**Hand-over note: roll top desk for the bungalow dealers**

I visited a group of dealers who furnish restored Arts and Crafts houses. Their buyers work at home, mostly on paper, and want to shut the work away without clearing it. They want a roll top desk with plain square lines and visible, dark-stained grain. Expect 60 a year, built to order.

**Where it stands**
- In an alcove 1,700 mm wide and 800 mm deep, under a shelf at 1,450 mm. Nothing may open sideways.
- Heated rooms, 30 to 55% relative humidity over the year.
- Delivered up stairs by two people: every piece through a 700 mm doorway, none over 40 kg.

**What it must do**
- Writing height 730 to 790 mm, for ordinary office chairs. Knee space at least 530 mm wide and 540 mm high.
- Hold 1 m of letter hanging folders. These measure 324 mm over the hooks and need 305 mm between supports and 240 mm below the supports' tops. One full drawer may hold 35 kg.
- Sort letters and small stationery inside the part that closes.
- Close and lock over a letter pad (216 x 279 mm) lying where it was used.
- Open and close with at most 45 N, both hands together. Many buyers are over 70.
- When wanted, give room for one more letter sheet beside the writer on each side, bearing 80 N at the edge.
- Survive an 800 N person sitting on the writing surface.

**Money and workshop**
- The dealers will sell at about $5,500, so our cost should stay under $3,000.
- We are a small furniture shop. Two people build each desk, and there is no budget for special cutters or moulds.

## Design

**What the alcove, the sitter and the seasons ask**

- I take 900 N for the sitter, at mid-span over the knees, and 100 N on the edge of a side surface.
- From 30 to 55% humidity, wood moisture shifts by about 4%. Flat-sawn oak then moves about 1.5% across the grain and hardly along it.

**Files and knees under one top**

1. **Two pedestals.** A metre of folders needs two file drawers. Stacked in one pedestal, two 279 mm openings and three 26 mm rails take 636 mm. A 790 mm desk has 771 mm under a 19 mm top, which leaves 135 mm for plinth, small drawers and side surface. So two pedestals, each 434 wide, stand 608 apart, with three drawers each and a pencil drawer between.

2. **File drawers.** The box is 328 mm wide inside. Two 4 x 40 aluminium bars, 306 apart, carry the hooks. At 35 kg each bar sees 172 N x 586 mm / 8 = 12.6 N·m, or about 13 MPa, well within 6063-T6. Bars 20 mm high would bear it too, but would sag nearly 3 mm and leave the folders about 2 mm short of depth. The box is birch plywood, which hardly moves; in maple, the 201 mm of wood between bars and bottom would change by about 201 x 1.5% = 3.0 mm over the year. Full-extension slides travel the whole 610 mm box length.

3. **Side surfaces that pull forward.** Drop leaves 279 mm long would make a 1,528 mm desk 2,086 wide, too much for the alcove. Instead an 18 mm board slides out 360 mm above each top drawer. With 100 N on its nose, 369 mm ahead of the rail and with 224 mm of board behind, its rear presses up with 165 N. The guides' grooves take this, backed by the desktop.

**Wide wood that may move**

4. **Frames and plywood.** Solid sides 676 mm deep would move 10 mm against fixed rails. The outer sides are oak frames round 6 mm veneered panels. The inner sides, which face only the knee space, are 19 mm veneered plywood, which also saves labour.

5. **Desktop.** Four oak boards, 19 mm thick, are glued edge to edge. One 178 mm board alone would see 900 x 608 / 4 = 137 N·m over the knees, or 13 MPa, which oak bears easily. Screws hold the top fast in front. The rear screws, 455 mm behind, need 6.8 mm of travel, and their slots give 6.9 mm each way.

6. **Drawer fronts.** The 274 mm file front moves 4.1 mm in height, so it has 2.4 mm above and below. The less tall fronts have 1.6 mm.

**A curtain that bends and stays square**

7. **Canvas hinges.** Interlocking slats need special cutters. Three cables would need 102 extra bores through 34 slats. I glue plain 8 mm oak slats, at 19 mm pitch, to two sheets of cotton duck. The curtain runs in an 11 mm groove in each gallery end, up the slope, under the cap and down behind the organizer.

8. **Lift rail.** In the 28° front bend, whose outer wall has a 99.5 mm radius, a solid 67 mm tongue would need 99.5 x (1 - cos 14°) + 9.4 x tan 14° = 5.3 mm of play. The groove gives 3. Two lugs at each end pass, and at 59 mm centres they also resist the handles' leverage.

9. **No spring yet.** A spring could lower the hand force, but it adds cost and a part to tension. Four slats more than closing needs add weight at the rear when the curtain is open. The pull is still too heavy, so a spring must carry the curtain's weight over the lower half of its travel, and let go above, where it would hinder closing. The shut curtain weighs 6 kg and rises 480 mm over its 713 mm length, so the spring must start at about 59 N x 480 / 713 = 40 N, to be tested. Its kind, its place and the way it lets go are still to be worked out.

10. **Lock.** A cam in the header drops through a 22 x 90 slot between the canvas sheets, 618 mm from the curtain's leading edge. There is room for 9 mm of swelling and 6 of shrinkage. Flat-sawn slat faces would use all of the 9. Slats ripped from the edges of flat-sawn 19 mm boards move about half as much, so the shop rips them that way.

**Up the stairs in pieces**

11. **Bolted middle, lift-off gallery.** Knee rail, apron and modesty panel join the pedestals with dry dowels, M6 bolts and cross dowels. Four pocket screws release the gallery, eight the desktop and two the organizer.

**Making 60 a year**

- Desktop and cap: edge-glued, planed, sawn, bored in jigs.
- Frames: sawn, with routed grooves and stub tenons about a third of the thickness; dowels where rails meet stiles face-on.
- Curved rails and tracks: CNC-routed in mirrored pairs, with corners no tighter than the cutter.
- Plywood panels: sawn from stock sheets, with edges eased where hands meet them.
- Slats: sawn and rounded with stock cutters.
- Drawer boxes: 12 mm maple, or birch plywood for the files, with dovetails a router can enter from the side.
- Organizer: 12 mm oak, with housings 3 mm deep.
- Feet, base rails and apron: sawn and routed, with the grain along them.
- File bars: sawn from stock flat bar.
- Bought: slides, drawer interlocks, curtain spring, pulls, handles, knobs, lock, cord grommet, canvas, dowels, bolts and screws.

**Assembly**

1. Glue the side frames, face frames and gallery ends.
2. Join feet and base rails, screw on the pedestal bottoms and edge them.
3. Set the cases on their dowels and screw in the board guides.
4. Bolt the middle pieces between the pedestals; screw on the desktop from below.
5. Glue up the organizer and screw it down.
6. Fit the lock and join the gallery ends with header, back rails and cap.
7. Press slats and lift rail onto the canvas, fit the handles and feed the curtain in at the foot of the grooves.
8. Lower the gallery over the organizer, screw it down and screw on its back.
9. Fit writing boards, slides and drawers.

**Check against the brief**

The model that follows doesn't yet have the curtain spring, the drawer interlocks and the larger screw holes and slots for gallery and cap. All three hold up its release.

- Alcove: met, 1,528 x 712 x 1,273 mm closed.
- Humidity: met for desktop, drawer fronts and lock, by the sums above. Missed if the gallery is fitted at either extreme: its rear screws need 433 x 1.5% = 6.5 mm and have 5.9 each way, the cap's need about 4 and have 2.9. Their holes and slots must be enlarged.
- Writing height: met, 762 mm.
- Knee space: met, 596 mm wide between the plinth ledges, 601 high at the apron's ends and 625 at its middle.
- Folder length: met, 2 x 586 = 1,172 mm. Width: met, 306 mm.
- Folder depth: met, 241 mm empty. With 35 kg the bars sag 3 x (20/40)³ = 0.4 mm, which leaves 240.6 mm at mid-length, to be gauged on the first box.
- 35 kg drawer: met on rating. With about 7 kg of drawer it makes 42 kg on slides rated 45. The slides' front screws are to be tested.
- Letters and stationery: met, with cubbies and four small drawers.
- Letter pad under the curtain: met, 366 mm from lift rail to organizer, for a pad at least 55 mm behind the desktop's front edge. Whether buyers write nearer the edge is still to be asked of the dealers.
- Locking: met through the seasons with edge-ripped slats.
- Hand force: **missed**. I estimate 55 N to lift and 45 N to close with waxed grooves, to be tested. With 40 N from the spring, about 15 N of the first pull is left. Closing is heaviest from fully open, where the spring has let go, and has no margin: if the test shows over 45 N, some of the four surplus slats must go.
- Side surfaces: met, 324 mm wide and 354 mm beyond the desktop; 100 N gives about 3 MPa in the board's 6 mm tongue, which carries the nose and is the weakest section.
- Sitter: met at 900 N, which acts only 23 mm ahead of the feet at the front edge.
- Doorway: met; the gallery is 511 mm high and a pedestal 446 wide, and the 712 mm desktop passes on edge.
- 40 kg: met by estimate. A pedestal without drawers is 0.03 m³ of wood, 21 kg plus slides; the gallery is about 22 kg.
- Cost: not costed, so not shown to stay under $3,000. Wood, bought parts and the hours of two people must be added up before release. Plywood, canvas hinges, stock cutters and bought hardware serve it.

Weak spots, of which I accept the first and last:
- The whole desk weighs about 154 kg.
- Released below about half its travel, the curtain runs shut and can trap fingers, so it must be lowered by hand until it has its spring.
- There is no drawer interlock. Several loaded drawers open together can tip the desk, so each pedestal must get an interlock that lets out one at a time, at some cost. Which make suits these slides, and where its linkage runs, is still to be worked out. Both file drawers out then pull with 2 x 42 kg x 286 mm = 24 kg·m, against the desk's 140 kg x 338 mm = 47 kg·m.
- The small wooden drawers can wedge if cocked when far out.

design.py (build123d, millimetres) builds the pieces and their assembly, and ends with product, the parts list, where each made piece names the folder of its shop programs. Its other words: bodies: what moves as one, the first standing still; joins: how the copies of a body hold; joints: a tree, each at 0 in the pose drawn; stops: copies that meet at the end of a range; order: each copy with the way it comes from, and how far; show: about six seconds of the product at work; carries: the load of its use; yearly: how many are made in a year; spec: the ratings, loads, sizes and flows of such a product. Part 1 of 2:

FILE: design.py
"""Oak double-pedestal roll top desk. `hand` is 1 for a piece of the right side, -1 for its mirror image on the left."""
from functools import cache
from itertools import accumulate, pairwise
from math import atan2, cos, degrees, radians, sin, tan

from build123d import *


# Stock and joints; plywood is veneered in oak, but for the birch of the file boxes.
# Solid pieces over 200 wide are cut from edge-glued panels, but drawn as one
# Edges that are drawn square are broken by sanding where a hand or knee meets them
T = 19  # 3/4 in: frames, tops and thick plywood
PLY = 6  # panels, backs and drawer bottoms
FIT = 0.2  # room in grooves, housings and mortises
RUN, SIDE_PLAY = 0.5, 1  # room where wood runs on wood, and beside what is wide
EASE = 2  # radius of eased edges
GROOVE, HOUSING = 9, 6  # depths for framed panels and for backs
STUB = GROOVE - RUN
DOWEL_D, DOWEL_L, DOWEL_IN, DOWEL_SPAN = 8, 30, 12, 20  # two to the end of a rail
CLEAR, SMALL_CLEAR, PILOT, SMALL_PILOT, HEAD_ROOM = 4.5, 4, 2.9, 2.5, 11  # holes for screws
PILOT_L, LONG_PILOT_L = 15.5, 25  # in a face and in an edge
HANDS = (-1, 1)

# Pedestals
FRONT, BACK, OUTER, KNEE = -333, 343, 738, 304
DEPTH, MID = BACK - FRONT, (BACK + FRONT) / 2
PED_W, PED_X = OUTER - KNEE, (OUTER + KNEE) / 2
OPENING = PED_W - 2 * T
FOOT_W, FOOT_T, FOOT_H, TOE_W, TOE_H = 100, 28, 128, 78, 41
SET_BACK, BASE_ARCH, LEDGE = 9, 12, 6
LAP, LAP_H, LAP_R = 20, 72, 7  # base rails lap behind the feet, glued over a short height across their grain
DESK_Z = 762
CASE_Z, UNDER_Z = FOOT_H + T, DESK_Z - T
CASE_H = UNDER_Z - CASE_Z
STILE = 68
SIDE_RAIL_L = DEPTH - 2 * STILE
RAIL_H, RAIL_D = 26, 44
RAIL_ZS = (160, 465, 598, 707)
KNEE_RAIL_Z = UNDER_Z - RAIL_H / 2
APRON_Z, APRON_H, APRON_ARCH = 601, 49, 24
MODESTY_Y, MODESTY_Z, MODESTY_ARCH = 301, 160, 22
BACK_Y = BACK - 11  # middle of the back panels
PLINTH_SCREWS = [(s * (PED_W / 2 - SET_BACK - T / 2), y) for s in HANDS for y in (-150, 150)]
CASE_DOWELS = (-220, 220)
RAIL_DOWELS = [(FRONT + (RAIL_D + k * DOWEL_SPAN) / 2, z) for z in RAIL_ZS for k in HANDS]

# Knee rail, apron and modesty panel come off for delivery: at each end a dry dowel places them, and bolts in cross dowels draw them tight
KNEE_DOWELS = {"Knee rail": [(FRONT + (RAIL_D - DOWEL_SPAN) / 2, KNEE_RAIL_Z)], "Apron": [(FRONT + T / 2, 615)], "Modesty panel": [(MODESTY_Y + T / 2, 450)]}
KNEE_BOLTS = {"Knee rail": [(FRONT + (RAIL_D + DOWEL_SPAN) / 2, KNEE_RAIL_Z)], "Apron": [(FRONT + T / 2, 635)],
              "Modesty panel": [(MODESTY_Y + T / 2, z) for z in (220, 680)]}
BOLT_D, BOLT_L, BOLT_CLEAR, BOLT_HEAD, BOLT_DEPTH, NUT_D, NUT_L, NUT_IN = 6, 60, 6.6, 13.5, 45, 10, 12, 30

# Writing boards
BOARD_T, NOSE_PROUD = 18, 17
BOARD_L, BOARD_OUT, GRIP_L, GRIP_W, GRIP_DEPTH = 540, 360, 150, 11, 5
BOARD_Y, BOARD_Z = FRONT + RAIL_D, RAIL_ZS[-1] + RAIL_H / 2 + RUN
NOSE_W = NOSE_PROUD + RAIL_D  # pushed home, the nose meets the ends of the guides
GUIDE_W, GUIDE_H, GUIDE_LIP = 45, 46, 10  # the guides are also the desktop's cleats
GUIDE_Y = (BOARD_Y, BACK_Y - 7)
BOARD_W = OPENING - 2 * (GUIDE_W - GUIDE_LIP + SIDE_PLAY)
GUIDE_SCREWS, GUIDE_SCREW_Z = (-170, 170), 708
STOP_L, STOP_W, STOP_T, STOP_SCREWS = 120, 30, 12, (-32, 32)
STOP_Y = BOARD_Y + BOARD_OUT + STOP_W / 2

# Desktop and cap, of boards glued edge to edge: held fast in front, screwed through slots at the rear
TOP_W, TOP_BOARD, TOP_BACK = 1524, 178, 356
FAST_Y, SLOT_Y, SLOT_L = -225, 230, 18
TOP_SCREW_IN, HEAD_SINK = 20, 4
TOP_SCREWS = [s * (PED_X + k * (OPENING / 2 - TOP_SCREW_IN)) for s in HANDS for k in HANDS]
GROMMET_Y, GROMMET_D = 245, 38

# Drawers: width, bottom and top of the opening, and dovetails at a corner
OPENINGS = {kind: (OPENING, low + RAIL_H / 2, high - RAIL_H / 2, tails)
            for kind, (low, high), tails in zip(("File", "Middle", "Top"), pairwise(RAIL_ZS), (11, 4, 3))}
OPENINGS["Pencil"] = (2 * KNEE, APRON_Z + APRON_H, UNDER_Z - RAIL_H, 2)
DRAWERS = [(kind, n, x) for kind in OPENINGS for n, x in enumerate((0,) if kind == "Pencil" else (-PED_X, PED_X), 1)]
REVEAL, FILE_REVEAL = 1.6, 2.4  # above and below the tall fronts the wood needs more room to swell
BOX_L, PENCIL_L = 610, 457  # the pencil drawer ends short of the cords under the grommet
BOX_LS = dict.fromkeys(OPENINGS, BOX_L) | {"Pencil": PENCIL_L}
BOX_ZS = dict.fromkeys(OPENINGS, 0) | {"File": -5}  # the file box hangs low, so that the folders' tabs pass under the rail
BOX_T, BOX_GROOVE = 12, 5
TAIL_PITCH, TAIL_W, TAIL_L, TAIL_ANGLE, RELIEF_R = 24, 12, 9, 8, 2.1  # half-blind dovetails
TAIL_T, TAIL_NECK = BOX_T - BOX_GROOVE, TAIL_W - 2 * TAIL_L * tan(radians(TAIL_ANGLE))
FILE_SPAN, FILE_T, FILE_H, FILE_Z, FILE_IN = 310, 4, 40, 99, 8  # rails for letter hanging folders, 324 over the hooks
PULL_SPAN, PULL_Z, SPIGOT_D, PIVOT_Y, PIVOT_Z = 76, 12, 7, -8.5, -2
FRONT_SCREW_IN = 60
SLIDE_H, SLIDE_WALL, RUNNER_WALL, SLIDE_SET_BACK = 45, 1.2, 1.5, 2  # full-extension slides, as long as the box and as its stroke
SLIDE_T = 13  # side space of 1/2 in slides, which take 12.7 to 13.5
STAGGER = 6  # the middle member that carries the runner when it is out stays undrawn, and the runner lies so far back instead
SLIDE_Y = FRONT + T + SLIDE_SET_BACK
CHANNEL_SCREWS = {BOX_L: (26, 90, 314, 538), PENCIL_L: (26, 90, 378)}  # from the front end, on the 32 mm grid of stock slides
RUNNER_SCREWS = {BOX_L: (-256, -96, 96, 256), PENCIL_L: (-160, 0, 160)}  # from the middle of the box, on the same grid
SPACER_T, SPACER_H = 9, 40  # in the pedestals the slides are screwed to oak strips
SLIDE_SPANS = dict.fromkeys(OPENINGS, OPENING - 2 * SPACER_T) | {"Pencil": 2 * KNEE}

# Gallery; the heights in its outlines count from the desktop
INNER, GALLERY_H = OUTER - T, 492
CAP_Z, CAP_W = DESK_Z + GALLERY_H, 1528
END_RAIL, WINDOW_BACK = 70, 281
END_EDGE = ((-329, 0), (-329, 132), (-175, 321), (15, 463), (24, GALLERY_H))
WINDOW_EDGE = ((-265, 0), (-265, 115), (-131, 277), (88, GALLERY_H - END_RAIL))
HEADER_Y, HEADER_H, HEADER_BEVEL = 27, 34, 5
BACK_RAIL_Y, BACK_SCREWS = BACK - PLY - RAIL_H / 2, (-630, -210, 210, 630)  # the back is screwed to two rails, and comes off
BACK_RAIL_ZS = (RAIL_D / 2, GALLERY_H - RAIL_D / 2)
BACK_DOWELS = [(BACK_RAIL_Y, z + k * DOWEL_SPAN / 2) for z in BACK_RAIL_ZS for k in HANDS]
HEADER_DOWEL_Z, CAP_DOWELS, END_DOWELS, CAP_SCREWS = -16, (-600, -150, 150, 600), (52, 68), (-660, 0, 660)
END_RAIL_Y = (WINDOW_BACK + WINDOW_EDGE[0][0]) / 2
# Four pocket screws, driven from inside the pedestals, hold the gallery; the desktop moves round the rear ones
POCKET_X, POCKET_YS, POCKET_ANGLE = INNER + 6.5, (END_RAIL_Y - 200, END_RAIL_Y + 200), 30
POCKET_SCREW_L, POCKET_BITE, POCKET_ROOM = 50, 18, 16
LOCK_D, LOCK_Z = 16, -HEADER_H / 2
LOCK_CASE, LOCK_SCREWS, FLANGE_L, FLANGE_T = 7, (-20, 20), 52, 3
CAM_L, CAM_W, CAM_T = 35, 16, 3  # it reaches right through the curtain, however that sags
CAM_Y, CAM_SQUARE = LOCK_CASE + FIT, 6.5

# Tambour: slats glued on canvas. There are four more than it takes to close the desk, as a counterweight at the rear
SLATS, PITCH, SLAT_T, SLAT_R, CANVAS_T, CANVAS_W = 34, 19, 8, 6, 0.8, 660
LOCK_FOLD, LOCK_GAP, LOCK_NOTCH = 30, 90, 11  # the two slats at this fold are notched for the lock's cam, between the two sheets of canvas
LIFT_W, LIFT_T, LIFT_RIB, LUG_W = 67, 10, 16, 8  # behind its front edge the rail is rebated for the canvas
HANDLE_X, HANDLE_Y, HANDLE_SPAN = 522, 34, 96
TRACK_Y, TRACK_W, TRACK_DEPTH, KNEE_R, SLOPE_R, BEND_R, STROKE = -313, 11, 9, 94, 720, 76, 536
SLAT_L = 2 * (INNER + TRACK_DEPTH - SIDE_PLAY)
TRACK = [(87, 0), (KNEE_R * radians(28), KNEE_R), (SLOPE_R * radians(44), SLOPE_R),  # length and radius of each stretch
         (BEND_R * radians(18), BEND_R), (104, 0), (BEND_R * radians(90), BEND_R), (420, 0)]
STATIONS = [0, *accumulate(length for length, _ in TRACK)]
FOLD_LINE, LUG_RISE = 0.8 - TRACK_W / 2, 1.7  # the slats' backs lie by the inner wall; in the front bend the lift rail rides further out
FOLDS = (-30, 3)  # the canvas folds inward freely; backward, the slats' edges meet
CORNER_R = 3.2  # at the tracks' ends and in the lock's slot

# Organizer: middles of its uprights, and of its shelves above the desktop
ORG_Y, ORG_D, ORG_H, ORG_T = 65, 228, 425, 12  # edges that are broken by hand after gluing are drawn square
DADO, DADO_STOP, NOTCH = 3, 6, 15
END_X, TALL_X, BAY_X, SLOT_X, LEDGE_X, LEDGE_CUT = INNER - SIDE_PLAY - ORG_T / 2, 597, 279, 198, 88, 46
LETTER_XS = [SLOT_X * k / 5 for k in (-3, -1, 1, 3)]
TOP_XS = [END_X * k / 2 for k in (-1, 0, 1)]
FLOOR_Z, BAY_ZS, LETTER_Z, SHELF_Z, ROOF_Z = ORG_T / 2, (106, 189, 272), 214, 355, ORG_H - ORG_T / 2
SEAT = ORG_T / 2 - DADO  # from a board's middle to the floor of its housing
BAY_MID = (TALL_X + BAY_X) / 2
SCALLOP, SCALLOP_LAND = 20, 11
SMALL_W, SMALL_H = TALL_X - BAY_X - ORG_T - 2 * SIDE_PLAY, BAY_ZS[1] - BAY_ZS[0] - ORG_T - 2 * SIDE_PLAY
SMALL_DRAWERS = [(s * BAY_MID, ORG_Y, DESK_Z + z + RUN + (ORG_T + SMALL_H) / 2) for s in HANDS for z in BAY_ZS[:2]]
SMALL_SIDE, SMALL_REBATE, SMALL_PLY, SMALL_FLOOR = 8, 8, 3, -27

X, Y, Z = Vector(1, 0, 0), Vector(0, 1, 0), Vector(0, 0, 1)
POCKET = Z.rotate(Axis.Y, POCKET_ANGLE)


def span(size, middle=0):
    return middle - size / 2, middle + size / 2


def facing(point, way):
    return Plane(point, z_dir=way).location


def block(x, y, z, mode=Mode.ADD):
    """A block between three pairs of faces."""
    with Locations((sum(x) / 2, sum(y) / 2, sum(z) / 2)):
        Box(*(abs(b - a) for a, b in (x, y, z)), mode=mode)


def cut(x, y, z):
    block(x, y, z, Mode.SUBTRACT)


def holes(points, way, d, depth=None):
    """Holes in the face that looks this way."""
    with Locations(*[facing(p, way) for p in points]):
        Hole(d / 2, depth)


def countersinks(points, way, d=CLEAR, head=8):
    with Locations(*[facing(p, way) for p in points]):
        CounterSinkHole(d / 2, head / 2, counter_sink_angle=90)


def slots(points, way, along, length, width, depth):
    with BuildSketch(*[Plane(p, along, way) for p in points], mode=Mode.PRIVATE) as slot:
        SlotOverall(length, width)
    extrude(slot.sketch, -depth, mode=Mode.SUBTRACT)


def dowel_holes(points, way, deep):
    holes(points, way, DOWEL_D, (DOWEL_L - DOWEL_IN if deep else DOWEL_IN) + 1)


def ease(piece, edges, radius=EASE):
    """Rounds these edges."""
    fillet([e for e in piece.edges() if edges(e.center())], radius)


def handed(piece, hand):
    return piece.part if hand > 0 else mirror(piece.part, Plane.YZ)


def arched(length, height, chord, rise):
    """A board's face with an arch in its lower edge."""
    with BuildSketch(Plane.XZ) as face:
        Rectangle(length, height, align=(Align.CENTER, Align.MIN))
        with BuildLine():
            ThreePointArc((-chord / 2, 0), (0, rise), (chord / 2, 0))
            Line((chord / 2, 0), (-chord / 2, 0))
        make_face(mode=Mode.SUBTRACT)
    return face.sketch


# ---- Plinths

def make_foot_board(hand):
    with BuildPart() as piece:
        with BuildSketch(Plane.XZ):
            Polygon((0, 0), (TOE_W, 0), (FOOT_W, TOE_H), (FOOT_W, FOOT_H), (0, FOOT_H), align=None)
        extrude(amount=-FOOT_T)
        split(bisect_by=Plane((0, 0, 0), z_dir=X - Y))
        with BuildSketch(Plane.XZ.offset(-SET_BACK)), Locations((FOOT_W - LAP, TOE_H)):
            RectangleRounded(2 * LAP, FOOT_H, LAP_R, align=Align.MIN)
        extrude(amount=-T, mode=Mode.SUBTRACT)
        ease(piece, lambda c: c.X == FOOT_W and c.Y == 0 or c.X > TOE_W and c.Y < 1 and c.Z < TOE_H)
    return handed(piece, hand)


def make_base_rail(side):
    """For a side of the plinth that is so long."""
    chord, height = side - 2 * FOOT_W, FOOT_H - TOE_H
    with BuildPart() as piece:
        extrude(arched(chord + 2 * LAP, height, chord, BASE_ARCH), T / 2, both=True)
        with BuildSketch(Plane.XZ), Locations(*[(x, height) for x in span(chord + 2 * LAP)]):
            RectangleRounded(2 * LAP, 2 * (height - LAP_H), LAP_R)
        extrude(amount=T, both=True, mode=Mode.SUBTRACT)
        ease(piece, lambda c: abs(c.X) > chord / 2 + LAP - 1 and c.Z < 1, LAP_R + RUN)
        if side == DEPTH:
            holes({(y, 0, height) for _, y in PLINTH_SCREWS}, Z, PILOT, LONG_PILOT_L)
    return piece.part


def make_pedestal_bottom():
    with BuildPart() as piece:
        block(span(PED_W), span(DEPTH), (-T, 0))
        countersinks([(x, y, 0) for x, y in PLINTH_SCREWS], Z)
        dowel_holes([(s * (PED_W - T) / 2, y, 0) for s in HANDS for y in CASE_DOWELS], Z, deep=False)
    return piece.part


def make_ledge(side):
    with BuildPart() as piece:
        with BuildSketch():
            Polygon((side / 2, 0), (-side / 2, 0), (-side / 2 - LEDGE, -LEDGE), (side / 2 + LEDGE, -LEDGE), align=None)
        extrude(amount=T)
        fillet(piece.edges().filter_by(Axis.X).group_by(Axis.Y)[0], EASE)
    return piece.part


# ---- Pedestals

def stile(way):
    """A stile with a groove in the edge that looks to the rear (1) or the front (-1)."""
    block(span(T), (0, way * STILE), (0, CASE_H))
    cut(span(PLY + FIT), (way * (STILE - GROOVE), way * STILE), (0, CASE_H))


def slide_pilots(screws, origin, side, kinds=("File", "Middle", "Top")):
    """For these screws of each slide, in a piece whose origin is at this y."""
    holes([(side * T / 2, SLIDE_Y + y - origin, opening(k)[2] - CASE_Z) for k in kinds for y in CHANNEL_SCREWS[BOX_LS[k]][screws]],
          X * side, SMALL_PILOT, PILOT_L - SPACER_T * ("Pencil" not in kinds))


def knee_holes(names, origin):
    """In a pedestal's side, for the dowels and bolts of these pieces."""
    dowel_holes([(-T / 2, y - origin, z - CASE_Z) for name in names for y, z in KNEE_DOWELS[name]], -X, deep=False)
    countersinks([(T / 2, y - origin, z - CASE_Z) for name in names for y, z in KNEE_BOLTS[name]], X, BOLT_CLEAR, BOLT_HEAD)


def knee_ends(name, origin, way, thickness):
    """In both ends of a piece between the pedestals. Its cross dowels go into the face that looks this way."""
    for s in HANDS:
        dowel_holes([Vector(s * KNEE, *at) - origin for at in KNEE_DOWELS[name]], X * s, deep=True)
        holes([Vector(s * KNEE, *at) - origin for at in KNEE_BOLTS[name]], X * s, BOLT_CLEAR, BOLT_DEPTH)
        holes([Vector(s * (KNEE - NUT_IN), *at) - origin + way * thickness / 2 for at in KNEE_BOLTS[name]], way, NUT_D, (thickness + NUT_L) / 2)


def make_front_stile(hand):
    with BuildPart() as piece:
        stile(1)
        dowel_holes([(-T / 2, y - FRONT, z - CASE_Z) for y, z in RAIL_DOWELS], -X, deep=False)
        slide_pilots(slice(1), FRONT, -1)
        fillet(piece.edges().filter_by(Axis.Z).group_by(Axis.Y)[0].sort_by(Axis.X)[-1], EASE)
    return handed(piece, hand)


def make_rear_stile(hand):
    with BuildPart() as piece:
        stile(-1)
        cut((-T / 2, HOUSING - T / 2), span(PLY + FIT, BACK_Y - BACK), (0, CASE_H))
    return handed(piece, hand)


def make_knee_stile(hand):
    with BuildPart() as piece:
        stile(1)
        dowel_holes([(T / 2, y - FRONT, z - CASE_Z) for y, z in RAIL_DOWELS], X, deep=False)
        knee_holes(("Knee rail", "Apron"), FRONT)
        slide_pilots(slice(1), FRONT, 1)
        slide_pilots(slice(1), FRONT, -1, ["Pencil"])
    return handed(piece, hand)


def make_inner_side(hand):
    # Tongued into the knee stile, whose seam lies as far back as that of the outer stile
    with BuildPart() as piece:
        block(span(T), (-SIDE_RAIL_L / 2, DEPTH / 2), (0, CASE_H))
        block(span(PLY), (-SIDE_RAIL_L / 2 - STUB, 0), (0, CASE_H))
        cut((T / 2, T / 2 - HOUSING), span(PLY + FIT, BACK_Y - MID), (0, CASE_H))
        knee_holes(["Modesty panel"], MID)
        slide_pilots(slice(1, None), MID, 1)
        slide_pilots(slice(1, None), MID, -1, ["Pencil"])
        holes([(T / 2, y, GUIDE_SCREW_Z - CASE_Z) for y in GUIDE_SCREWS], X, PILOT, PILOT_L)
        dowel_holes([(0, y, 0) for y in CASE_DOWELS], -Z, deep=True)
    return handed(piece, hand)


def frame_rail(length, height):
    """A rail with stub tenons, and a groove in the edge at this height."""
    block(span(T), span(length), (0, height))
    block(span(PLY), span(length + 2 * STUB), (0, height))
    cut(span(PLY + FIT), span(length + 2 * STUB), span(2 * GROOVE, height))


def make_upper_side_rail():
    with BuildPart() as piece:
        frame_rail(SIDE_RAIL_L, -STILE)
        holes([(-T / 2, y, GUIDE_SCREW_Z - UNDER_Z) for y in GUIDE_SCREWS], -X, PILOT, PILOT_L)
    return piece.part


def make_lower_side_rail():
    with BuildPart() as piece:
        frame_rail(SIDE_RAIL_L, STILE)
        dowel_holes([(0, y, 0) for y in CASE_DOWELS], -Z, deep=True)
    return piece.part


def make_side_panel():
    with BuildPart() as piece:
        Box(PLY, SIDE_RAIL_L + 2 * STUB, CASE_H - 2 * (STILE - STUB))
    return piece.part


def make_back_panel(width, height):
    with BuildPart() as piece:
        block(span(width + 2 * (HOUSING - RUN)), span(PLY), (0, height))
    return piece.part


def make_slide_strip(outer):
    """The batten on a framed side laps both stiles and lies on the panel between them; the spacer on an inner side is plain."""
    with BuildPart() as piece:
        block((0, SPACER_T), (0, BOX_L), span(SPACER_H))
        if outer:
            block((0, SPACER_T + (T - PLY) / 2), span(SIDE_RAIL_L - 2 * RUN, MID - SLIDE_Y), span(SPACER_H))
        holes([(0, y, 0) for y in CHANNEL_SCREWS[BOX_L]], -X, SMALL_PILOT)
    return piece.part


def dowelled_rail(length):
    Box(length, RAIL_D, RAIL_H)
    for s in HANDS:
        dowel_holes([(s * length / 2, y, 0) for y in span(DOWEL_SPAN)], X * s, deep=True)


def make_drawer_rail():
    with BuildPart() as piece:
        dowelled_rail(OPENING)
    return piece.part


def make_knee_rail():
    with BuildPart() as piece:
        Box(2 * KNEE, RAIL_D, RAIL_H)
        knee_ends("Knee rail", (0, FRONT + RAIL_D / 2, KNEE_RAIL_Z), Z, RAIL_H)
    return piece.part


def make_apron():
    with BuildPart() as piece:
        extrude(arched(2 * KNEE, APRON_H, 2 * KNEE, APRON_ARCH), T / 2, both=True)
        knee_ends("Apron", (0, FRONT + T / 2, APRON_Z), Y, T)
    return piece.part


def make_modesty_panel():
    with BuildPart() as piece:
        extrude(arched(2 * KNEE, UNDER_Z - MODESTY_Z, 2 * KNEE, MODESTY_ARCH), T / 2, both=True)
        knee_ends("Modesty panel", (0, MODESTY_Y + T / 2, MODESTY_Z), Y, T)
    return piece.part

# ---- Writing boards

def make_board_guide(hand, outer=False):
    with BuildPart() as piece:
        block((-GUIDE_W, 0), GUIDE_Y, (-GUIDE_H, 0))
        cut((-GUIDE_W, GUIDE_LIP - GUIDE_W), GUIDE_Y, span(BOARD_T + 2 * RUN, BOARD_Z + BOARD_T / 2 - UNDER_Z))
        countersinks([(-GUIDE_W, MID + y, GUIDE_SCREW_Z - UNDER_Z) for y in GUIDE_SCREWS], -X)
        holes([(-TOP_SCREW_IN, FAST_Y, 0)], Z, CLEAR)
        holes([(-TOP_SCREW_IN, FAST_Y, -GUIDE_H)], -Z, HEAD_ROOM, GUIDE_H - T)
        slots([(-TOP_SCREW_IN, SLOT_Y, 0)], Z, Y, SLOT_L, CLEAR, T)
        slots([(-TOP_SCREW_IN, SLOT_Y, -GUIDE_H)], -Z, Y, SLOT_L - CLEAR + HEAD_ROOM, HEAD_ROOM, GUIDE_H - T)
        if outer:
            seats = [Vector(POCKET_X - INNER, y, T) + POCKET * (POCKET_BITE - POCKET_SCREW_L) for y in POCKET_YS]
            holes(seats, -POCKET, CLEAR)
            holes([seat - POCKET * GUIDE_H for seat in seats], -POCKET, HEAD_ROOM, GUIDE_H)
    return handed(piece, hand)


def make_writing_board():
    with BuildPart() as piece:
        block(span(BOARD_W), (0, BOARD_L), (0, BOARD_T))
        block(span(BOARD_W), (-STUB, 0), span(PLY, BOARD_T / 2))
        holes([(x, STOP_Y - BOARD_Y, 0) for x in STOP_SCREWS], -Z, PILOT, BOARD_T - 4)
    return piece.part

def make_board_nose():
    with BuildPart() as piece:
        block(span(OPENING - 2 * SIDE_PLAY), (-NOSE_W, 0), (0, BOARD_T))
        fillet(piece.edges().group_by(Axis.Y)[0], EASE)
        slots([(0, 0, BOARD_T / 2)], Y, X, BOARD_W + PLY + FIT, PLY + FIT, GROOVE)
        slots([(0, NOSE_PROUD / 2 + 1 - NOSE_W, 0)], -Z, X, GRIP_L, GRIP_W, GRIP_DEPTH)
    return piece.part


def make_board_stop():
    with BuildPart() as piece:
        block(span(STOP_L), span(STOP_W), (-STOP_T, 0))
        countersinks([(x, 0, -STOP_T) for x in STOP_SCREWS], -Z)
    return piece.part


# ---- Desktop and cap

def top_board(piece, length, place, edge):
    """The board at this place from the rear, eased at its ends and along its front (-1) or rear (1) edge."""
    middle = TOP_BACK - (place + 0.5) * TOP_BOARD
    block(span(length), span(TOP_BOARD, middle), (0, T))
    fillet([*piece.edges().filter_by(Axis.Y), *piece.edges().filter_by(Axis.X).filter_by(lambda e: (e.center().Y - middle) * edge > 0)], EASE)


def pocket_holes(y, d):
    for s in HANDS:
        holes([(s * POCKET_X, y, T)], (s * POCKET.X, 0, POCKET.Z), d)


def make_desktop_front_board():
    with BuildPart() as piece:
        top_board(piece, TOP_W, 3, -1)
        holes([(x, FAST_Y, 0) for x in TOP_SCREWS], -Z, PILOT, PILOT_L)
        pocket_holes(POCKET_YS[0], CLEAR)
    return piece.part


def make_desktop_middle_board():
    with BuildPart() as piece:
        top_board(piece, TOP_W, 2, 0)
    return piece.part


def make_desktop_rear_board():
    uprights = [(s * TALL_X, SLOT_Y, 0) for s in HANDS]
    with BuildPart() as piece:
        top_board(piece, TOP_W, 0, 1)
        holes([(x, SLOT_Y, 0) for x in TOP_SCREWS], -Z, PILOT, PILOT_L)
        pocket_holes(POCKET_YS[1], POCKET_ROOM)
        holes(uprights, -Z, SMALL_CLEAR)
        holes(uprights, -Z, HEAD_ROOM, HEAD_SINK)
        holes([(0, GROMMET_Y, T)], Z, GROMMET_D)
    return piece.part


def make_cap_front_board():
    with BuildPart() as piece:
        top_board(piece, CAP_W, 1, -1)
        dowel_holes([(x, HEADER_Y + T / 2, 0) for x in CAP_DOWELS], -Z, deep=False)
        dowel_holes([(s * (INNER + T / 2), y, 0) for s in HANDS for y in END_DOWELS], -Z, deep=False)
    return piece.part


def make_cap_rear_board():
    with BuildPart() as piece:
        top_board(piece, CAP_W, 0, 1)
        holes([(x, BACK_RAIL_Y, 0) for x in CAP_SCREWS], -Z, PILOT, PILOT_L)
    return piece.part


# ---- Drawers

def opening(kind):
    """Width and height of a drawer's opening, and the height of its middle."""
    width, low, high, _ = OPENINGS[kind]
    return width, high - low, (low + high) / 2


def box_size(kind):
    return SLIDE_SPANS[kind] - 2 * SLIDE_T, OPENINGS[kind][3] * TAIL_PITCH


def tails(kind):
    count = OPENINGS[kind][3]
    return [BOX_ZS[kind] + (k - (count - 1) / 2) * TAIL_PITCH for k in range(count)]


def sockets(kind):
    """The round inner ends of the dovetail sockets."""
    return [(x, 0, z) for x in span(box_size(kind)[0] - 2 * TAIL_T) for z in tails(kind)]


def pull_holes(y):
    return [(x, y, PULL_Z) for x in span(PULL_SPAN)]


def front_screws(kind, y):
    return [(x, y, PULL_Z) for x in span(box_size(kind)[0] - 2 * FRONT_SCREW_IN)]


def make_drawer_front(kind):
    width, height, _ = opening(kind)
    with BuildPart() as piece:
        block(span(width - 2 * REVEAL), (0, T), span(height - 2 * (FILE_REVEAL if kind == "File" else REVEAL)))
        fillet(piece.edges().group_by(Axis.Y)[0], EASE)
        holes(pull_holes(0), -Y, SPIGOT_D + FIT)
        holes(front_screws(kind, T), Y, PILOT, PILOT_L)
    return piece.part


def box_end(kind):
    """The front or back of a box, with sockets and the bottom's groove in its inner face, y = 0."""
    width, height = box_size(kind)
    with BuildPart(mode=Mode.PRIVATE) as socket:
        with BuildSketch(Plane.YZ):
            Polygon((-TAIL_L, -TAIL_W / 2), (0, -TAIL_NECK / 2), (0, TAIL_NECK / 2), (-TAIL_L, TAIL_W / 2), align=None)
        extrude(amount=TAIL_T)
        Cone(TAIL_NECK / 2, TAIL_W / 2, TAIL_L, rotation=(90, 0, 0), align=(Align.CENTER, Align.CENTER, Align.MIN))
    block(span(width), (-BOX_T, 0), span(height, BOX_ZS[kind]))
    cut(span(width), (-BOX_GROOVE, 0), span(PLY + FIT, tails(kind)[0]))
    with Locations(*[Location(p, (0, 180 * (p[0] < 0), 0)) for p in sockets(kind)]):
        add(socket.part, mode=Mode.SUBTRACT)
    if kind == "File":
        slots([(x, 0, FILE_Z) for x in span(FILE_SPAN)], Y, Z, FILE_H + FIT, FILE_T + FIT, FILE_IN)


def make_box_front(kind):
    with BuildPart() as piece:
        box_end(kind)
        holes(pull_holes(0), Y, CLEAR)
        countersinks(front_screws(kind, 0), Y)
    return piece.part


def make_box_back(kind):
    with BuildPart() as piece:
        box_end(kind)
    return piece.part


def make_box_side(kind):
    """Rebated tails: the shoulder covers the round end of each socket, and the cutter dips into each inside corner."""
    length, height = BOX_LS[kind], box_size(kind)[1]
    shoulder, dip = length / 2 - BOX_T, 0.7 * RELIEF_R
    with BuildPart() as piece:
        with BuildSketch(Plane.YZ):
            with Locations((0, BOX_ZS[kind])):
                Rectangle(2 * shoulder, height)
            with Locations(*[Location((s * shoulder, z), 90 * s) for s in HANDS for z in tails(kind)]):
                Trapezoid(TAIL_W - FIT, TAIL_L - FIT, 90 - TAIL_ANGLE, align=(Align.CENTER, Align.MAX))
                with Locations(*[(x, -dip) for x in span(TAIL_NECK - FIT + 2 * dip)]):
                    Circle(RELIEF_R, mode=Mode.SUBTRACT)
        extrude(amount=-BOX_T)
        for s in HANDS:
            cut((-BOX_T, -TAIL_T), (s * shoulder, s * length), span(height, BOX_ZS[kind]))
        cut((-BOX_T, -TAIL_T), span(length), span(PLY + FIT, tails(kind)[0]))
        holes([(0, y, 0) for y in RUNNER_SCREWS[length]], X, SMALL_PILOT, BOX_T - 3)
    return piece.part


def make_box_bottom(kind):
    with BuildPart() as piece:
        Box(box_size(kind)[0] - 2 * (TAIL_T + RUN), BOX_LS[kind] - 2 * (TAIL_T + RUN), PLY)
    return piece.part


def make_file_rail():
    """Flat bar with round edges."""
    with BuildPart() as piece:
        with BuildSketch(Plane.XZ):
            SlotOverall(FILE_H, FILE_T, rotation=90)
        extrude(amount=BOX_L / 2 - BOX_T + FILE_IN - RUN, both=True)
    return piece.part


# ---- Gallery

def track(s, out=0):
    """The point (y, height) s along the track from the desktop, and so far outside its middle line."""
    y, z, heading = TRACK_Y, 0, radians(90)
    for start, (length, radius) in zip(STATIONS, TRACK):
        run = min(max(s - start, 0), length)
        turn = run / radius if radius else 0
        chord = 2 * radius * sin(turn / 2) if radius else run
        y, z, heading = y + chord * cos(heading - turn / 2), z + chord * sin(heading - turn / 2), heading - turn
    return Vector(y - out * sin(heading), z + out * cos(heading))


@cache
def curtain(s):
    """With the curtain raised by s: the leading edge and the slope of the lift rail and of each slat."""
    outs = [FOLD_LINE + LUG_RISE * share * (s < STATIONS[2]) for share in (1, 1, 2 / 3, 1 / 3)] + [FOLD_LINE] * SLATS
    points = [track(s, outs[0])]
    for width, out in zip([LIFT_W] + [PITCH] * SLATS, outs[1:]):
        for _ in range(5):
            s += width - (track(s, out) - points[-1]).length
        points.append(track(s, out))
    return [(a, degrees(atan2(b.Y - a.Y, b.X - a.X))) for a, b in pairwise(points)]


def rout_track():
    """Of one width all along. It is open at the foot, where the curtain is fed in; its rear end is the curtain's stop."""
    walls = [[[track(s, out) for s in (a, (a + b) / 2, b)] for a, b in pairwise(STATIONS)] for out in span(TRACK_W)]
    stop = curtain(STROKE)[-1][0].Y - PITCH - CORNER_R / 3
    with BuildSketch(Plane.YZ, mode=Mode.PRIVATE) as groove:
        with BuildLine():
            for wall in walls:
                wall[-1][-1] = Vector(wall[-1][0].X, stop)
                for (a, b, c), (_, radius) in zip(wall, TRACK):
                    ThreePointArc(a, b, c) if radius else Line(a, c)
            Line(*[wall[0][0] for wall in walls])
            Line(*[wall[-1][-1] for wall in walls])
        make_face()
        fillet(groove.vertices().group_by(Axis.Y)[1], CORNER_R)
    extrude(groove.sketch, TRACK_DEPTH, dir=X, mode=Mode.SUBTRACT)


def window(more=0):
    """The opening in an end's frame, from the desktop up, and so much more all round."""
    with BuildSketch() as face:
        with BuildLine():
            ThreePointArc(*WINDOW_EDGE[1:])
            Polyline(WINDOW_EDGE[3], (WINDOW_BACK, GALLERY_H - END_RAIL), (WINDOW_BACK, 0), *WINDOW_EDGE[:2])
        make_face()
        fillet(face.vertices().sort_by_distance(WINDOW_EDGE[1])[0], 46)
        fillet(face.vertices().sort_by_distance(WINDOW_EDGE[3])[0], 16)
        if more:
            offset(amount=more, kind=Kind.INTERSECTION)
    return Plane.YZ.offset(T / 2) * face.sketch


def make_curved_rail(hand):
    with BuildPart() as piece:
        with BuildSketch(Plane.YZ) as face:
            with BuildLine():
                ThreePointArc(*END_EDGE[1:4])
                Polyline(*END_EDGE[3:], (WINDOW_BACK, GALLERY_H), (WINDOW_BACK, 0), *END_EDGE[:2])
            make_face()
            fillet(face.vertices().sort_by_distance(END_EDGE[1])[0], 110)
            fillet(face.vertices().sort_by_distance(END_EDGE[3])[0], 40)
        extrude(amount=T, dir=X)
        ease(piece, lambda c: abs(c.X - T / 2) > 1 and 1 < c.Z < GALLERY_H - 1 and c.Y < HEADER_Y)
        block(span(PLY, T / 2), (WINDOW_BACK, WINDOW_BACK + STUB), (GALLERY_H - END_RAIL, GALLERY_H))
        extrude(window(), T / 2, both=True, mode=Mode.SUBTRACT)
        extrude(window(GROOVE), (PLY + FIT) / 2, both=True, mode=Mode.SUBTRACT)
        rout_track()
        dowel_holes([(0, HEADER_Y + T / 2, GALLERY_H + HEADER_DOWEL_Z)], -X, deep=False)
        dowel_holes([(T / 2, y, GALLERY_H) for y in END_DOWELS], Z, deep=True)
    return handed(piece, hand)


def make_gallery_stile(hand):
    with BuildPart() as piece:
        block((0, T), (WINDOW_BACK, BACK), (0, GALLERY_H))
        cut(span(PLY + FIT, T / 2), span(2 * GROOVE, WINDOW_BACK), (0, GALLERY_H))
        cut((0, HOUSING), (BACK - PLY, BACK), (0, GALLERY_H))
        rout_track()
        dowel_holes([(0, y, z) for y, z in BACK_DOWELS], -X, deep=False)
    return handed(piece, hand)


def make_gallery_rail():
    with BuildPart() as piece:
        frame_rail(WINDOW_BACK - WINDOW_EDGE[0][0], END_RAIL)
        holes([(POCKET_X - INNER - T / 2, y - END_RAIL_Y, 0) for y in POCKET_YS], -POCKET, PILOT, POCKET_BITE)
    return piece.part


def make_gallery_panel():
    with BuildPart() as piece:
        extrude(window(STUB), PLY / 2, both=True)
        split(bisect_by=Plane.XY.offset(END_RAIL - STUB))
    return piece.part


def make_header():
    """Its lower edge is bevelled to clear the slats."""
    with BuildPart() as piece:
        with BuildSketch(Plane.YZ):
            Polygon((0, 0), (0, -HEADER_H), (T, HEADER_BEVEL - HEADER_H), (T, 0), align=None)
        extrude(amount=INNER, both=True)
        holes([(0, 0, LOCK_Z)], -Y, LOCK_D)
        holes([(x, T, LOCK_Z) for x in LOCK_SCREWS], Y, SMALL_PILOT, PILOT_L)
        dowel_holes([(x, T / 2, 0) for x in CAP_DOWELS], Z, deep=True)
        for s in HANDS:
            dowel_holes([(s * INNER, T / 2, HEADER_DOWEL_Z)], X * s, deep=True)
    return piece.part


def make_back_rail(upper):
    """It stands on edge. The upper one is slotted for the cap's screws."""
    with BuildPart() as piece:
        dowelled_rail(2 * INNER)
        holes([(x, 0, -RAIL_H / 2) for x in BACK_SCREWS], -Z, PILOT, T + 1)
        if upper:
            slots([(x, RAIL_D / 2, 0) for x in CAP_SCREWS], Y, Z, 10, CLEAR, T)
            holes([(x, -RAIL_D / 2, 0) for x in CAP_SCREWS], -Y, 15, RAIL_D - T)
    return piece.part


def make_gallery_back():
    with BuildPart() as piece:
        add(make_back_panel(2 * INNER, GALLERY_H))
        countersinks([(x, PLY / 2, z) for x in BACK_SCREWS for z in BACK_RAIL_ZS], Y)
    return piece.part


# ---- Tambour: the origin of each link is on the canvas, at its leading edge

LINKS = [Location((0, p.X, DESK_Z + p.Y), (slope, 0, 0)) for p, slope in curtain(STROKE)]


def make_slat(notched=False):
    with BuildPart() as piece:
        block(span(SLAT_L), span(PITCH - FIT, PITCH / 2), (0, SLAT_T))
        fillet(piece.edges().filter_by(Axis.X).group_by(Axis.Z)[-1], SLAT_R)
        if notched:
            with BuildSketch():
                RectangleRounded(LOCK_GAP, 2 * LOCK_NOTCH, CORNER_R)
            extrude(amount=SLAT_T, mode=Mode.SUBTRACT)
    return piece.part


def make_lift_rail():
    """Each tongue is cut away to two lugs, as far apart as they go: they pass the front bend, and take the handles' leverage."""
    shoulder, width = INNER - SIDE_PLAY - RUN, LIFT_W - FIT / 2
    with BuildPart() as piece:
        block(span(2 * shoulder), (0, width), (0, LIFT_T))
        block(span(2 * shoulder), (0, LIFT_RIB), (LIFT_T - T, 0))
        fillet(piece.edges().filter_by(Axis.X).filter_by(lambda e: e.center().Z > 1 or e.center().Y < 1), EASE)
        with BuildSketch():
            with Locations(*[(x, width / 2) for x in span(SLAT_L / 2 + shoulder)]):
                Rectangle(SLAT_L / 2 - shoulder, width)
            with Locations(*[(x, width / 2) for x in span(SLAT_L)]):
                RectangleRounded(SLAT_L - 2 * shoulder, width - 2 * LUG_W, EASE + 0.5, mode=Mode.SUBTRACT)
        extrude(amount=SLAT_T)
        holes([(x, HANDLE_Y, LIFT_T) for s in HANDS for x in span(HANDLE_SPAN, s * HANDLE_X)], Z, CLEAR)
    return piece.part


def make_canvas():
    # Each of the two sheets runs unbroken from the lift rail to the last slat. So that it folds, it is drawn a slat's width at a time
    with BuildPart() as piece:
        with BuildSketch(Plane.YZ):
            Trapezoid(PITCH, CANVAS_T, 90 + FOLDS[0] / 2, rotation=180, align=(Align.MAX, Align.MIN))
        extrude(amount=CANVAS_W / 2, both=True)
    return piece.part


# ---- Organizer: a board's origin is at its front edge, in the middle of its thickness

def organizer_board(plane, start, end, before=(), after=(), plain=()):
    """Tongued at each end that isn't plain, with stopped housings at these places in its two faces."""
    with BuildSketch(plane, mode=Mode.PRIVATE) as face:
        Polygon((start, 0), (end, 0), (end, ORG_D), (start, ORG_D), align=None)
        for x in {start, end} - set(plain):
            with Locations((x, 0)):
                RectangleRounded(2 * DADO, 2 * NOTCH, 2.5, mode=Mode.SUBTRACT)
    extrude(face.sketch, ORG_T / 2, both=True)
    for s, places in zip(HANDS, (before, after)):
        for x in places:
            slots([plane.from_local_coords((x, ORG_D, s * ORG_T / 2))], plane.z_dir * s, Y, 2 * (ORG_D - DADO_STOP), ORG_T + FIT, DADO)


def upright(low, high, left=(), right=(), plain=()):
    organizer_board(Plane.ZY, low, high, right, left, plain)


def shelf(start, end, below=(), above=(), plain=()):
    organizer_board(Plane.XY, start, end, below, above, plain)


def make_organizer_end(hand):
    with BuildPart() as piece:
        upright(0, ORG_H, left=(FLOOR_Z, SHELF_Z, ROOF_Z), plain=(0, ORG_H))
    return handed(piece, hand)


def make_tall_upright(hand):
    with BuildPart() as piece:
        upright(0, SHELF_Z - SEAT, left=BAY_ZS, right=[FLOOR_Z], plain=[0])
        holes([(0, SLOT_Y - ORG_Y, 0)], -Z, SMALL_PILOT, LONG_PILOT_L)
    return handed(piece, hand)


def make_bay_upright(hand):
    with BuildPart() as piece:
        upright(BAY_ZS[0] + SEAT, SHELF_Z - SEAT, right=BAY_ZS[1:])
    return handed(piece, hand)


def make_slot_upright(hand):
    with BuildPart() as piece:
        upright(BAY_ZS[0] + SEAT, SHELF_Z - SEAT, left=[LETTER_Z])
    return handed(piece, hand)


def make_top_divider():
    # Two stand edge to edge, with upright grain, so that they move with the shelves
    with BuildPart() as piece:
        upright(SHELF_Z + SEAT, ROOF_Z - SEAT)
        split(bisect_by=Plane.XZ.offset(-ORG_D / 2))
    return piece.part


def make_letter_divider():
    low, high = span(SHELF_Z - LETTER_Z - ORG_T - 2 * SCALLOP_LAND, (SHELF_Z + LETTER_Z) / 2)
    with BuildPart() as piece:
        upright(LETTER_Z + SEAT, SHELF_Z - SEAT)
        with BuildSketch(Plane.YZ):
            with BuildLine():
                ThreePointArc((0, low), (SCALLOP, (low + high) / 2), (0, high))
                Line((0, high), (0, low))
            make_face()
        extrude(amount=ORG_T, both=True, mode=Mode.SUBTRACT)
        ease(piece, lambda c: abs(c.X) > 1 and round(c.Y) in (0, SCALLOP))
    return piece.part


def make_organizer_top():
    with BuildPart() as piece:
        shelf(*span(2 * (END_X - SEAT)), below=TOP_XS)
    return piece.part


def make_long_shelf():
    with BuildPart() as piece:
        shelf(*span(2 * (END_X - SEAT)), below=LETTER_XS + [s * x for s in HANDS for x in (SLOT_X, BAY_X, TALL_X)], above=TOP_XS)
    return piece.part


def make_letter_shelf():
    with BuildPart() as piece:
        shelf(*span(2 * (SLOT_X - SEAT)), above=LETTER_XS)
    return piece.part


def make_plain_shelf(between):
    with BuildPart() as piece:
        shelf(*span(between - 2 * SEAT))
    return piece.part


def make_bay_floor(hand):
    with BuildPart() as piece:
        shelf(LEDGE_X, TALL_X - SEAT, above=(SLOT_X, BAY_X), plain=[LEDGE_X])
        chamfer(piece.edges().filter_by(Axis.Z).sort_by_distance((0, 0, 0))[0], LEDGE_CUT)
    return handed(piece, hand)

def make_organizer_back():
    with BuildPart() as piece:
        block(span(2 * END_X + ORG_T), (0, PLY), (0, ORG_H))
    return piece.part


def small_end():
    """The front or back of a small drawer, rebated for the sides and grooved for the bottom."""
    block(span(SMALL_W), (0, ORG_T), span(SMALL_H))
    cut(span(SMALL_W), (ORG_T - DADO, ORG_T), span(SMALL_PLY + FIT, SMALL_FLOOR))
    for s in HANDS:
        cut((s * (SMALL_W / 2 - SMALL_SIDE), s * SMALL_W), (ORG_T - SMALL_REBATE, ORG_T), span(SMALL_H))


def make_small_front():
    with BuildPart() as piece:
        small_end()
        fillet(piece.edges().group_by(Axis.Y)[0], EASE)
        holes([(0, 0, 0)], -Y, CLEAR)
    return piece.part


def make_small_back():
    with BuildPart() as piece:
        small_end()
    return piece.part


def make_small_side():
    with BuildPart() as piece:
        block((-SMALL_SIDE, 0), span(ORG_D - 2 * (ORG_T - SMALL_REBATE)), span(SMALL_H))
        cut((-SMALL_SIDE, DADO - SMALL_SIDE), span(ORG_D), span(SMALL_PLY + FIT, SMALL_FLOOR))
    return piece.part


def make_small_bottom():
    with BuildPart() as piece:
        Box(SMALL_W - 2 * (SMALL_SIDE - DADO + RUN), ORG_D - 2 * (ORG_T - DADO + RUN), SMALL_PLY)
    return piece.part


# ---- Bought hardware

def make_wood_screw(d, length):
    with BuildPart() as piece:
        with BuildSketch(Plane.XZ):
            Polygon((0, 0), (0, -length), (0.15, -length), (d / 2, 1.2 * d - length), (d / 2, -d / 2), (d, 0), align=None)
        revolve()
    return piece.part

def make_pan_screw(d, length, pointed=True):
    tip, taper = (0.1 * d, 0.8 * d) if pointed else (0.39 * d, 0.12 * d)
    with BuildPart() as piece:
        with BuildSketch(Plane.XZ):
            Polygon((0, 0.8 * d), (0, -length), (tip, -length), (d / 2, taper - length), (d / 2, 0), (0.95 * d, 0), (0.95 * d, 0.4 * d), (0.6 * d, 0.8 * d), align=None)
        revolve()
    return piece.part


def make_dowel():
    # Drawn without its flutes, with a glue line all round
    with BuildPart() as piece, Locations((0, 0, DOWEL_L / 2 - DOWEL_IN)):
        Cylinder(DOWEL_D / 2 - 0.04, DOWEL_L)
    return piece.part


def make_bolt():
    with BuildPart() as piece:
        with BuildSketch(Plane.XZ):
            Polygon((0, 0), (0, -BOLT_L), (BOLT_D / 2, -BOLT_L), (BOLT_D / 2, -0.62 * BOLT_D), (1.12 * BOLT_D, 0), align=None)
        revolve()
        with BuildSketch():
            RegularPolygon(2, 6, major_radius=False)
        extrude(amount=-2.5, mode=Mode.SUBTRACT)
    return piece.part


def make_cross_dowel():
    with BuildPart() as piece:
        Cylinder((NUT_D - FIT) / 2, NUT_L)
        holes([(0, 0, 0)], X, BOLT_D)
        cut(span(NUT_D), span(1.5), span(3, NUT_L / 2))
    return piece.part


def make_slide_channel(length):
    # The balls, both end stops, the hold-in detent and the release clip are inside the unit
    with BuildPart() as piece:
        block((2 - SLIDE_T, 0), (0, length), span(SLIDE_H))
        cut((-SLIDE_T, -SLIDE_WALL), (0, length), span(SLIDE_H - 2 * SLIDE_WALL))
        holes([(0, y, 0) for y in CHANNEL_SCREWS[length]], X, SMALL_CLEAR)
    return piece.part


def make_slide_runner(length):
    ends, height = (STAGGER, STAGGER + length), SLIDE_H - 2 * SLIDE_WALL - RUN
    with BuildPart() as piece:
        block((-SLIDE_T, -SLIDE_WALL - RUN / 2), ends, span(height))
        cut((RUNNER_WALL - SLIDE_T, 0), ends, span(height - 2 * RUNNER_WALL))
        holes([(0, length / 2 - SLIDE_SET_BACK + y, 0) for y in RUNNER_SCREWS[length]], X, SMALL_CLEAR)
    return piece.part


def make_pull_post():
    with BuildPart() as piece:
        with BuildSketch():
            Polygon((0, -3.5), (6, -3.5), (10, -1.5), (10, 0), (SPIGOT_D / 2, 0), (SPIGOT_D / 2, 10), (0, 10), align=None)
        revolve(axis=Axis.Y)
        with BuildSketch(Plane.YZ), Locations((PIVOT_Y + 1, PIVOT_Z)):
            RectangleRounded(12, 13, 2)
        extrude(amount=3, both=True)
        holes([(0, PIVOT_Y, PIVOT_Z)], X, CLEAR)
        holes([(0, 10, 0)], Y, 4, 11)
    return piece.part


def make_bail():
    """It swells toward the middle, and its ends curl down between the posts."""
    inner, outer = span(7, PULL_SPAN / 2)
    bow = Bezier((outer, 0, 0), (54, 0, 0), (59, 0, -32), (0, 0, -32))
    curl = TangentArc((inner, 0, 0), (30, 0, -11), tangent=-X)
    with BuildPart() as piece:
        with Locations((PULL_SPAN / 2, 0, 0)):
            Cylinder(2.1, outer - inner, rotation=(0, 90, 0))
        for path, swell in ((bow, 2), (curl, -1)):
            for u in (k / 12 for k in range(13)):
                with BuildSketch(Plane(path @ u, Y, path % u)):
                    Circle(2 + swell * sin(radians(90 * u)))
            loft()
        mirror(about=Plane.YZ)
    return piece.part


def make_bow_handle():
    path = ThreePointArc((-57, 0, -9), (0, 0, 27), (57, 0, -9))
    with BuildPart() as piece:
        for k in range(9):
            flare = (k / 4 - 1) ** 2
            with BuildSketch(Plane(path @ (k / 8), Y, path % (k / 8))):
                Ellipse(4.5 + 3.5 * flare, 3 + 7 * flare)
        loft()
        split(bisect_by=Plane.XY)
        holes([(x, 0, 0) for x in span(HANDLE_SPAN)], -Z, 4, 7.5)
    return piece.part


def make_knob():
    with BuildPart() as piece:
        with BuildSketch(Plane.XZ):
            with BuildLine():
                Polyline((0, 26), (0, 0), (8, 0), (8, 2))
                ThreePointArc((8, 2), (5.5, 10), (13, 17))
                ThreePointArc((13, 17), (14, 20), (11, 21))
                RadiusArc((11, 21), (0, 26), -14.6)
            make_face()
        revolve()
        holes([(0, 0, 0)], -Z, 4, 10)
    return piece.part


def make_lock_body():
    with BuildPart() as piece:
        block(span(FLANGE_L), (0, FLANGE_T), span(LOCK_D))
        with Locations((0, (LOCK_CASE - T - 1) / 2, 0)):
            Cylinder((LOCK_D - FIT) / 2, LOCK_CASE + T + 1, rotation=(90, 0, 0))
        holes([(0, 0, 0)], Y, 10)
        holes([(0, -T - 1, 0)], -Y, 12, 2)
        holes([(x, 0, 0) for x in LOCK_SCREWS], Y, SMALL_CLEAR)
    return piece.part


def make_lock_plug():
    with BuildPart() as piece:
        with BuildSketch():
            Polygon((0, -T - 1.5), (5.9, -T - 1.5), (5.9, 0.9 - T), (4.9, 0.9 - T), (4.9, CAM_Y), (0, CAM_Y), align=None)
        revolve(axis=Axis.Y)
        block(span(CAM_SQUARE), (CAM_Y, CAM_Y + CAM_T), span(CAM_SQUARE))
        cut(span(7), (-2 * T, -4), span(2))
    return piece.part


def make_lock_cam():
    # It goes on the plug's square once the lock is screwed in; its own screw and lock washer are drawn as a boss
    with BuildPart() as piece:
        with BuildSketch(Plane.XZ.offset(-CAM_Y)), Locations((CAM_L / 2, 0)):
            SlotCenterToCenter(CAM_L, CAM_W)
        extrude(amount=-CAM_T)
        with Locations((0, CAM_Y + CAM_T, 0)):
            Cylinder(5, 2 * CAM_T, rotation=(90, 0, 0))
        cut(span(CAM_SQUARE), (CAM_Y, CAM_Y + CAM_T), span(CAM_SQUARE))
    return piece.part


def make_grommet():
    # Its cap lifts out to pass a plug, and its crush ribs, 0.4 proud, grip the bore: drawn as one piece, with the ribs pressed flat
    with BuildPart() as piece:
        with BuildSketch(Plane.XZ):
            r = GROMMET_D / 2 + 0.04
            Polygon((0, 2.5), (0, 0.5), (r - 2, 0.5), (r - 2, -16), (r, -16), (r, 0), (r + 3.5, 0), (r + 3.5, 1), (r + 2, 2.5), align=None)
        revolve()
        slots([(0, -9, 2.5)], Z, Y, 14, 12, 2)
    return piece.part


def sided(s, x, y, z):
    """The place of a piece that is turned end for end on the left side."""
    return Location((s * x, y, z), (0, 0, 90 - 90 * s))


if __name__ == "__main__":
    def each(piece, places):
        return [place * piece for place in places]

    def drawers(kind, *places):
        return [Pos(x, FRONT, opening(kind)[2]) * place for k, _, x in DRAWERS if k == kind for place in places]

    def box_sides(kind):
        return drawers(kind, *[sided(s, box_size(kind)[0] / 2, T + BOX_LS[kind] / 2, 0) for s in HANDS])

    def box_backs(kind):
        return drawers(kind, sided(-1, 0, T + BOX_LS[kind] - BOX_T, 0))

    def slides(*kinds):
        return [p for k in kinds for p in drawers(k, *[Location((s * SLIDE_SPANS[k] / 2, SLIDE_Y - FRONT, 0), (0, 90 - 90 * s, 0)) for s in HANDS])]

    plinths = [Pos(s * PED_X, MID, 0) for s in HANDS]
    ends = [p * Rot(0, 0, a) * Pos(0, -DEPTH / 2, 0) for p in plinths for a in (0, 180)]
    flanks = [p * Rot(0, 0, a) * Pos(0, -PED_W / 2, 0) for p in plinths for a in (90, 270)]
    corners = [place * Pos(-side / 2, 0, 0) for pair in zip(ends, flanks) for place, side in zip(pair, (PED_W, DEPTH))]
    box_front = Pos(0, T + BOX_T, 0)
    smalls = [Pos(at) for at in SMALL_DRAWERS]
    outer_x, knee_x = OUTER - T / 2, KNEE + T / 2
    lock = Pos(0, HEADER_Y + T, CAP_Z + LOCK_Z)
    strips = slides("File", "Middle", "Top")
    back_rails = [Location((0, BACK_RAIL_Y, DESK_Z + z), (90, 0, 0)) for z in BACK_RAIL_ZS]
    bolts = [(s, y, z, Z if name == "Knee rail" else Y) for s in HANDS for name in KNEE_BOLTS for y, z in KNEE_BOLTS[name]]
    dowels = [Pos(s * x, MID + y, CASE_Z) for s in HANDS for x in (outer_x, knee_x) for y in CASE_DOWELS]
    dowels += [facing((x, HEADER_Y + T / 2, CAP_Z), -Z) for x in CAP_DOWELS]
    dowels += [facing((s * outer_x, y, CAP_Z), -Z) for s in HANDS for y in END_DOWELS]
    end_dowels = [(HEADER_Y + T / 2, GALLERY_H + HEADER_DOWEL_Z), *BACK_DOWELS]

    assembly = Compound(children=[
        *each(make_foot_board(1), corners),  # Right foot board
        *each(make_foot_board(-1), [p * Rot(0, 0, -90) for p in corners]),  # Left foot board
        *each(make_base_rail(PED_W), [p * Pos(0, SET_BACK + T / 2, TOE_H) for p in ends]),  # Short base rail
        *each(make_base_rail(DEPTH), [p * Pos(0, SET_BACK + T / 2, TOE_H) for p in flanks]),  # Long base rail
        *each(make_pedestal_bottom(), [p * Pos(0, 0, CASE_Z) for p in plinths]),  # Pedestal bottom
        *each(make_ledge(PED_W), [p * Pos(0, 0, FOOT_H) for p in ends]),  # Short ledge
        *each(make_ledge(DEPTH), [p * Pos(0, 0, FOOT_H) for p in flanks]),  # Long ledge
        Pos(-outer_x, FRONT, CASE_Z) * make_front_stile(-1),  # Left front stile-1
        Pos(outer_x, FRONT, CASE_Z) * make_front_stile(1),  # Right front stile-1
        Pos(-outer_x, BACK, CASE_Z) * make_rear_stile(-1),  # Left rear stile-1
        Pos(outer_x, BACK, CASE_Z) * make_rear_stile(1),  # Right rear stile-1
        Pos(-knee_x, FRONT, CASE_Z) * make_knee_stile(-1),  # Left knee stile-1
        Pos(knee_x, FRONT, CASE_Z) * make_knee_stile(1),  # Right knee stile-1
        Pos(-knee_x, MID, CASE_Z) * make_inner_side(-1),  # Left inner side-1
        Pos(knee_x, MID, CASE_Z) * make_inner_side(1),  # Right inner side-1
        *each(make_upper_side_rail(), [sided(s, outer_x, MID, UNDER_Z) for s in HANDS]),  # Upper side rail
        *each(make_lower_side_rail(), [sided(s, outer_x, MID, CASE_Z) for s in HANDS]),  # Lower side rail
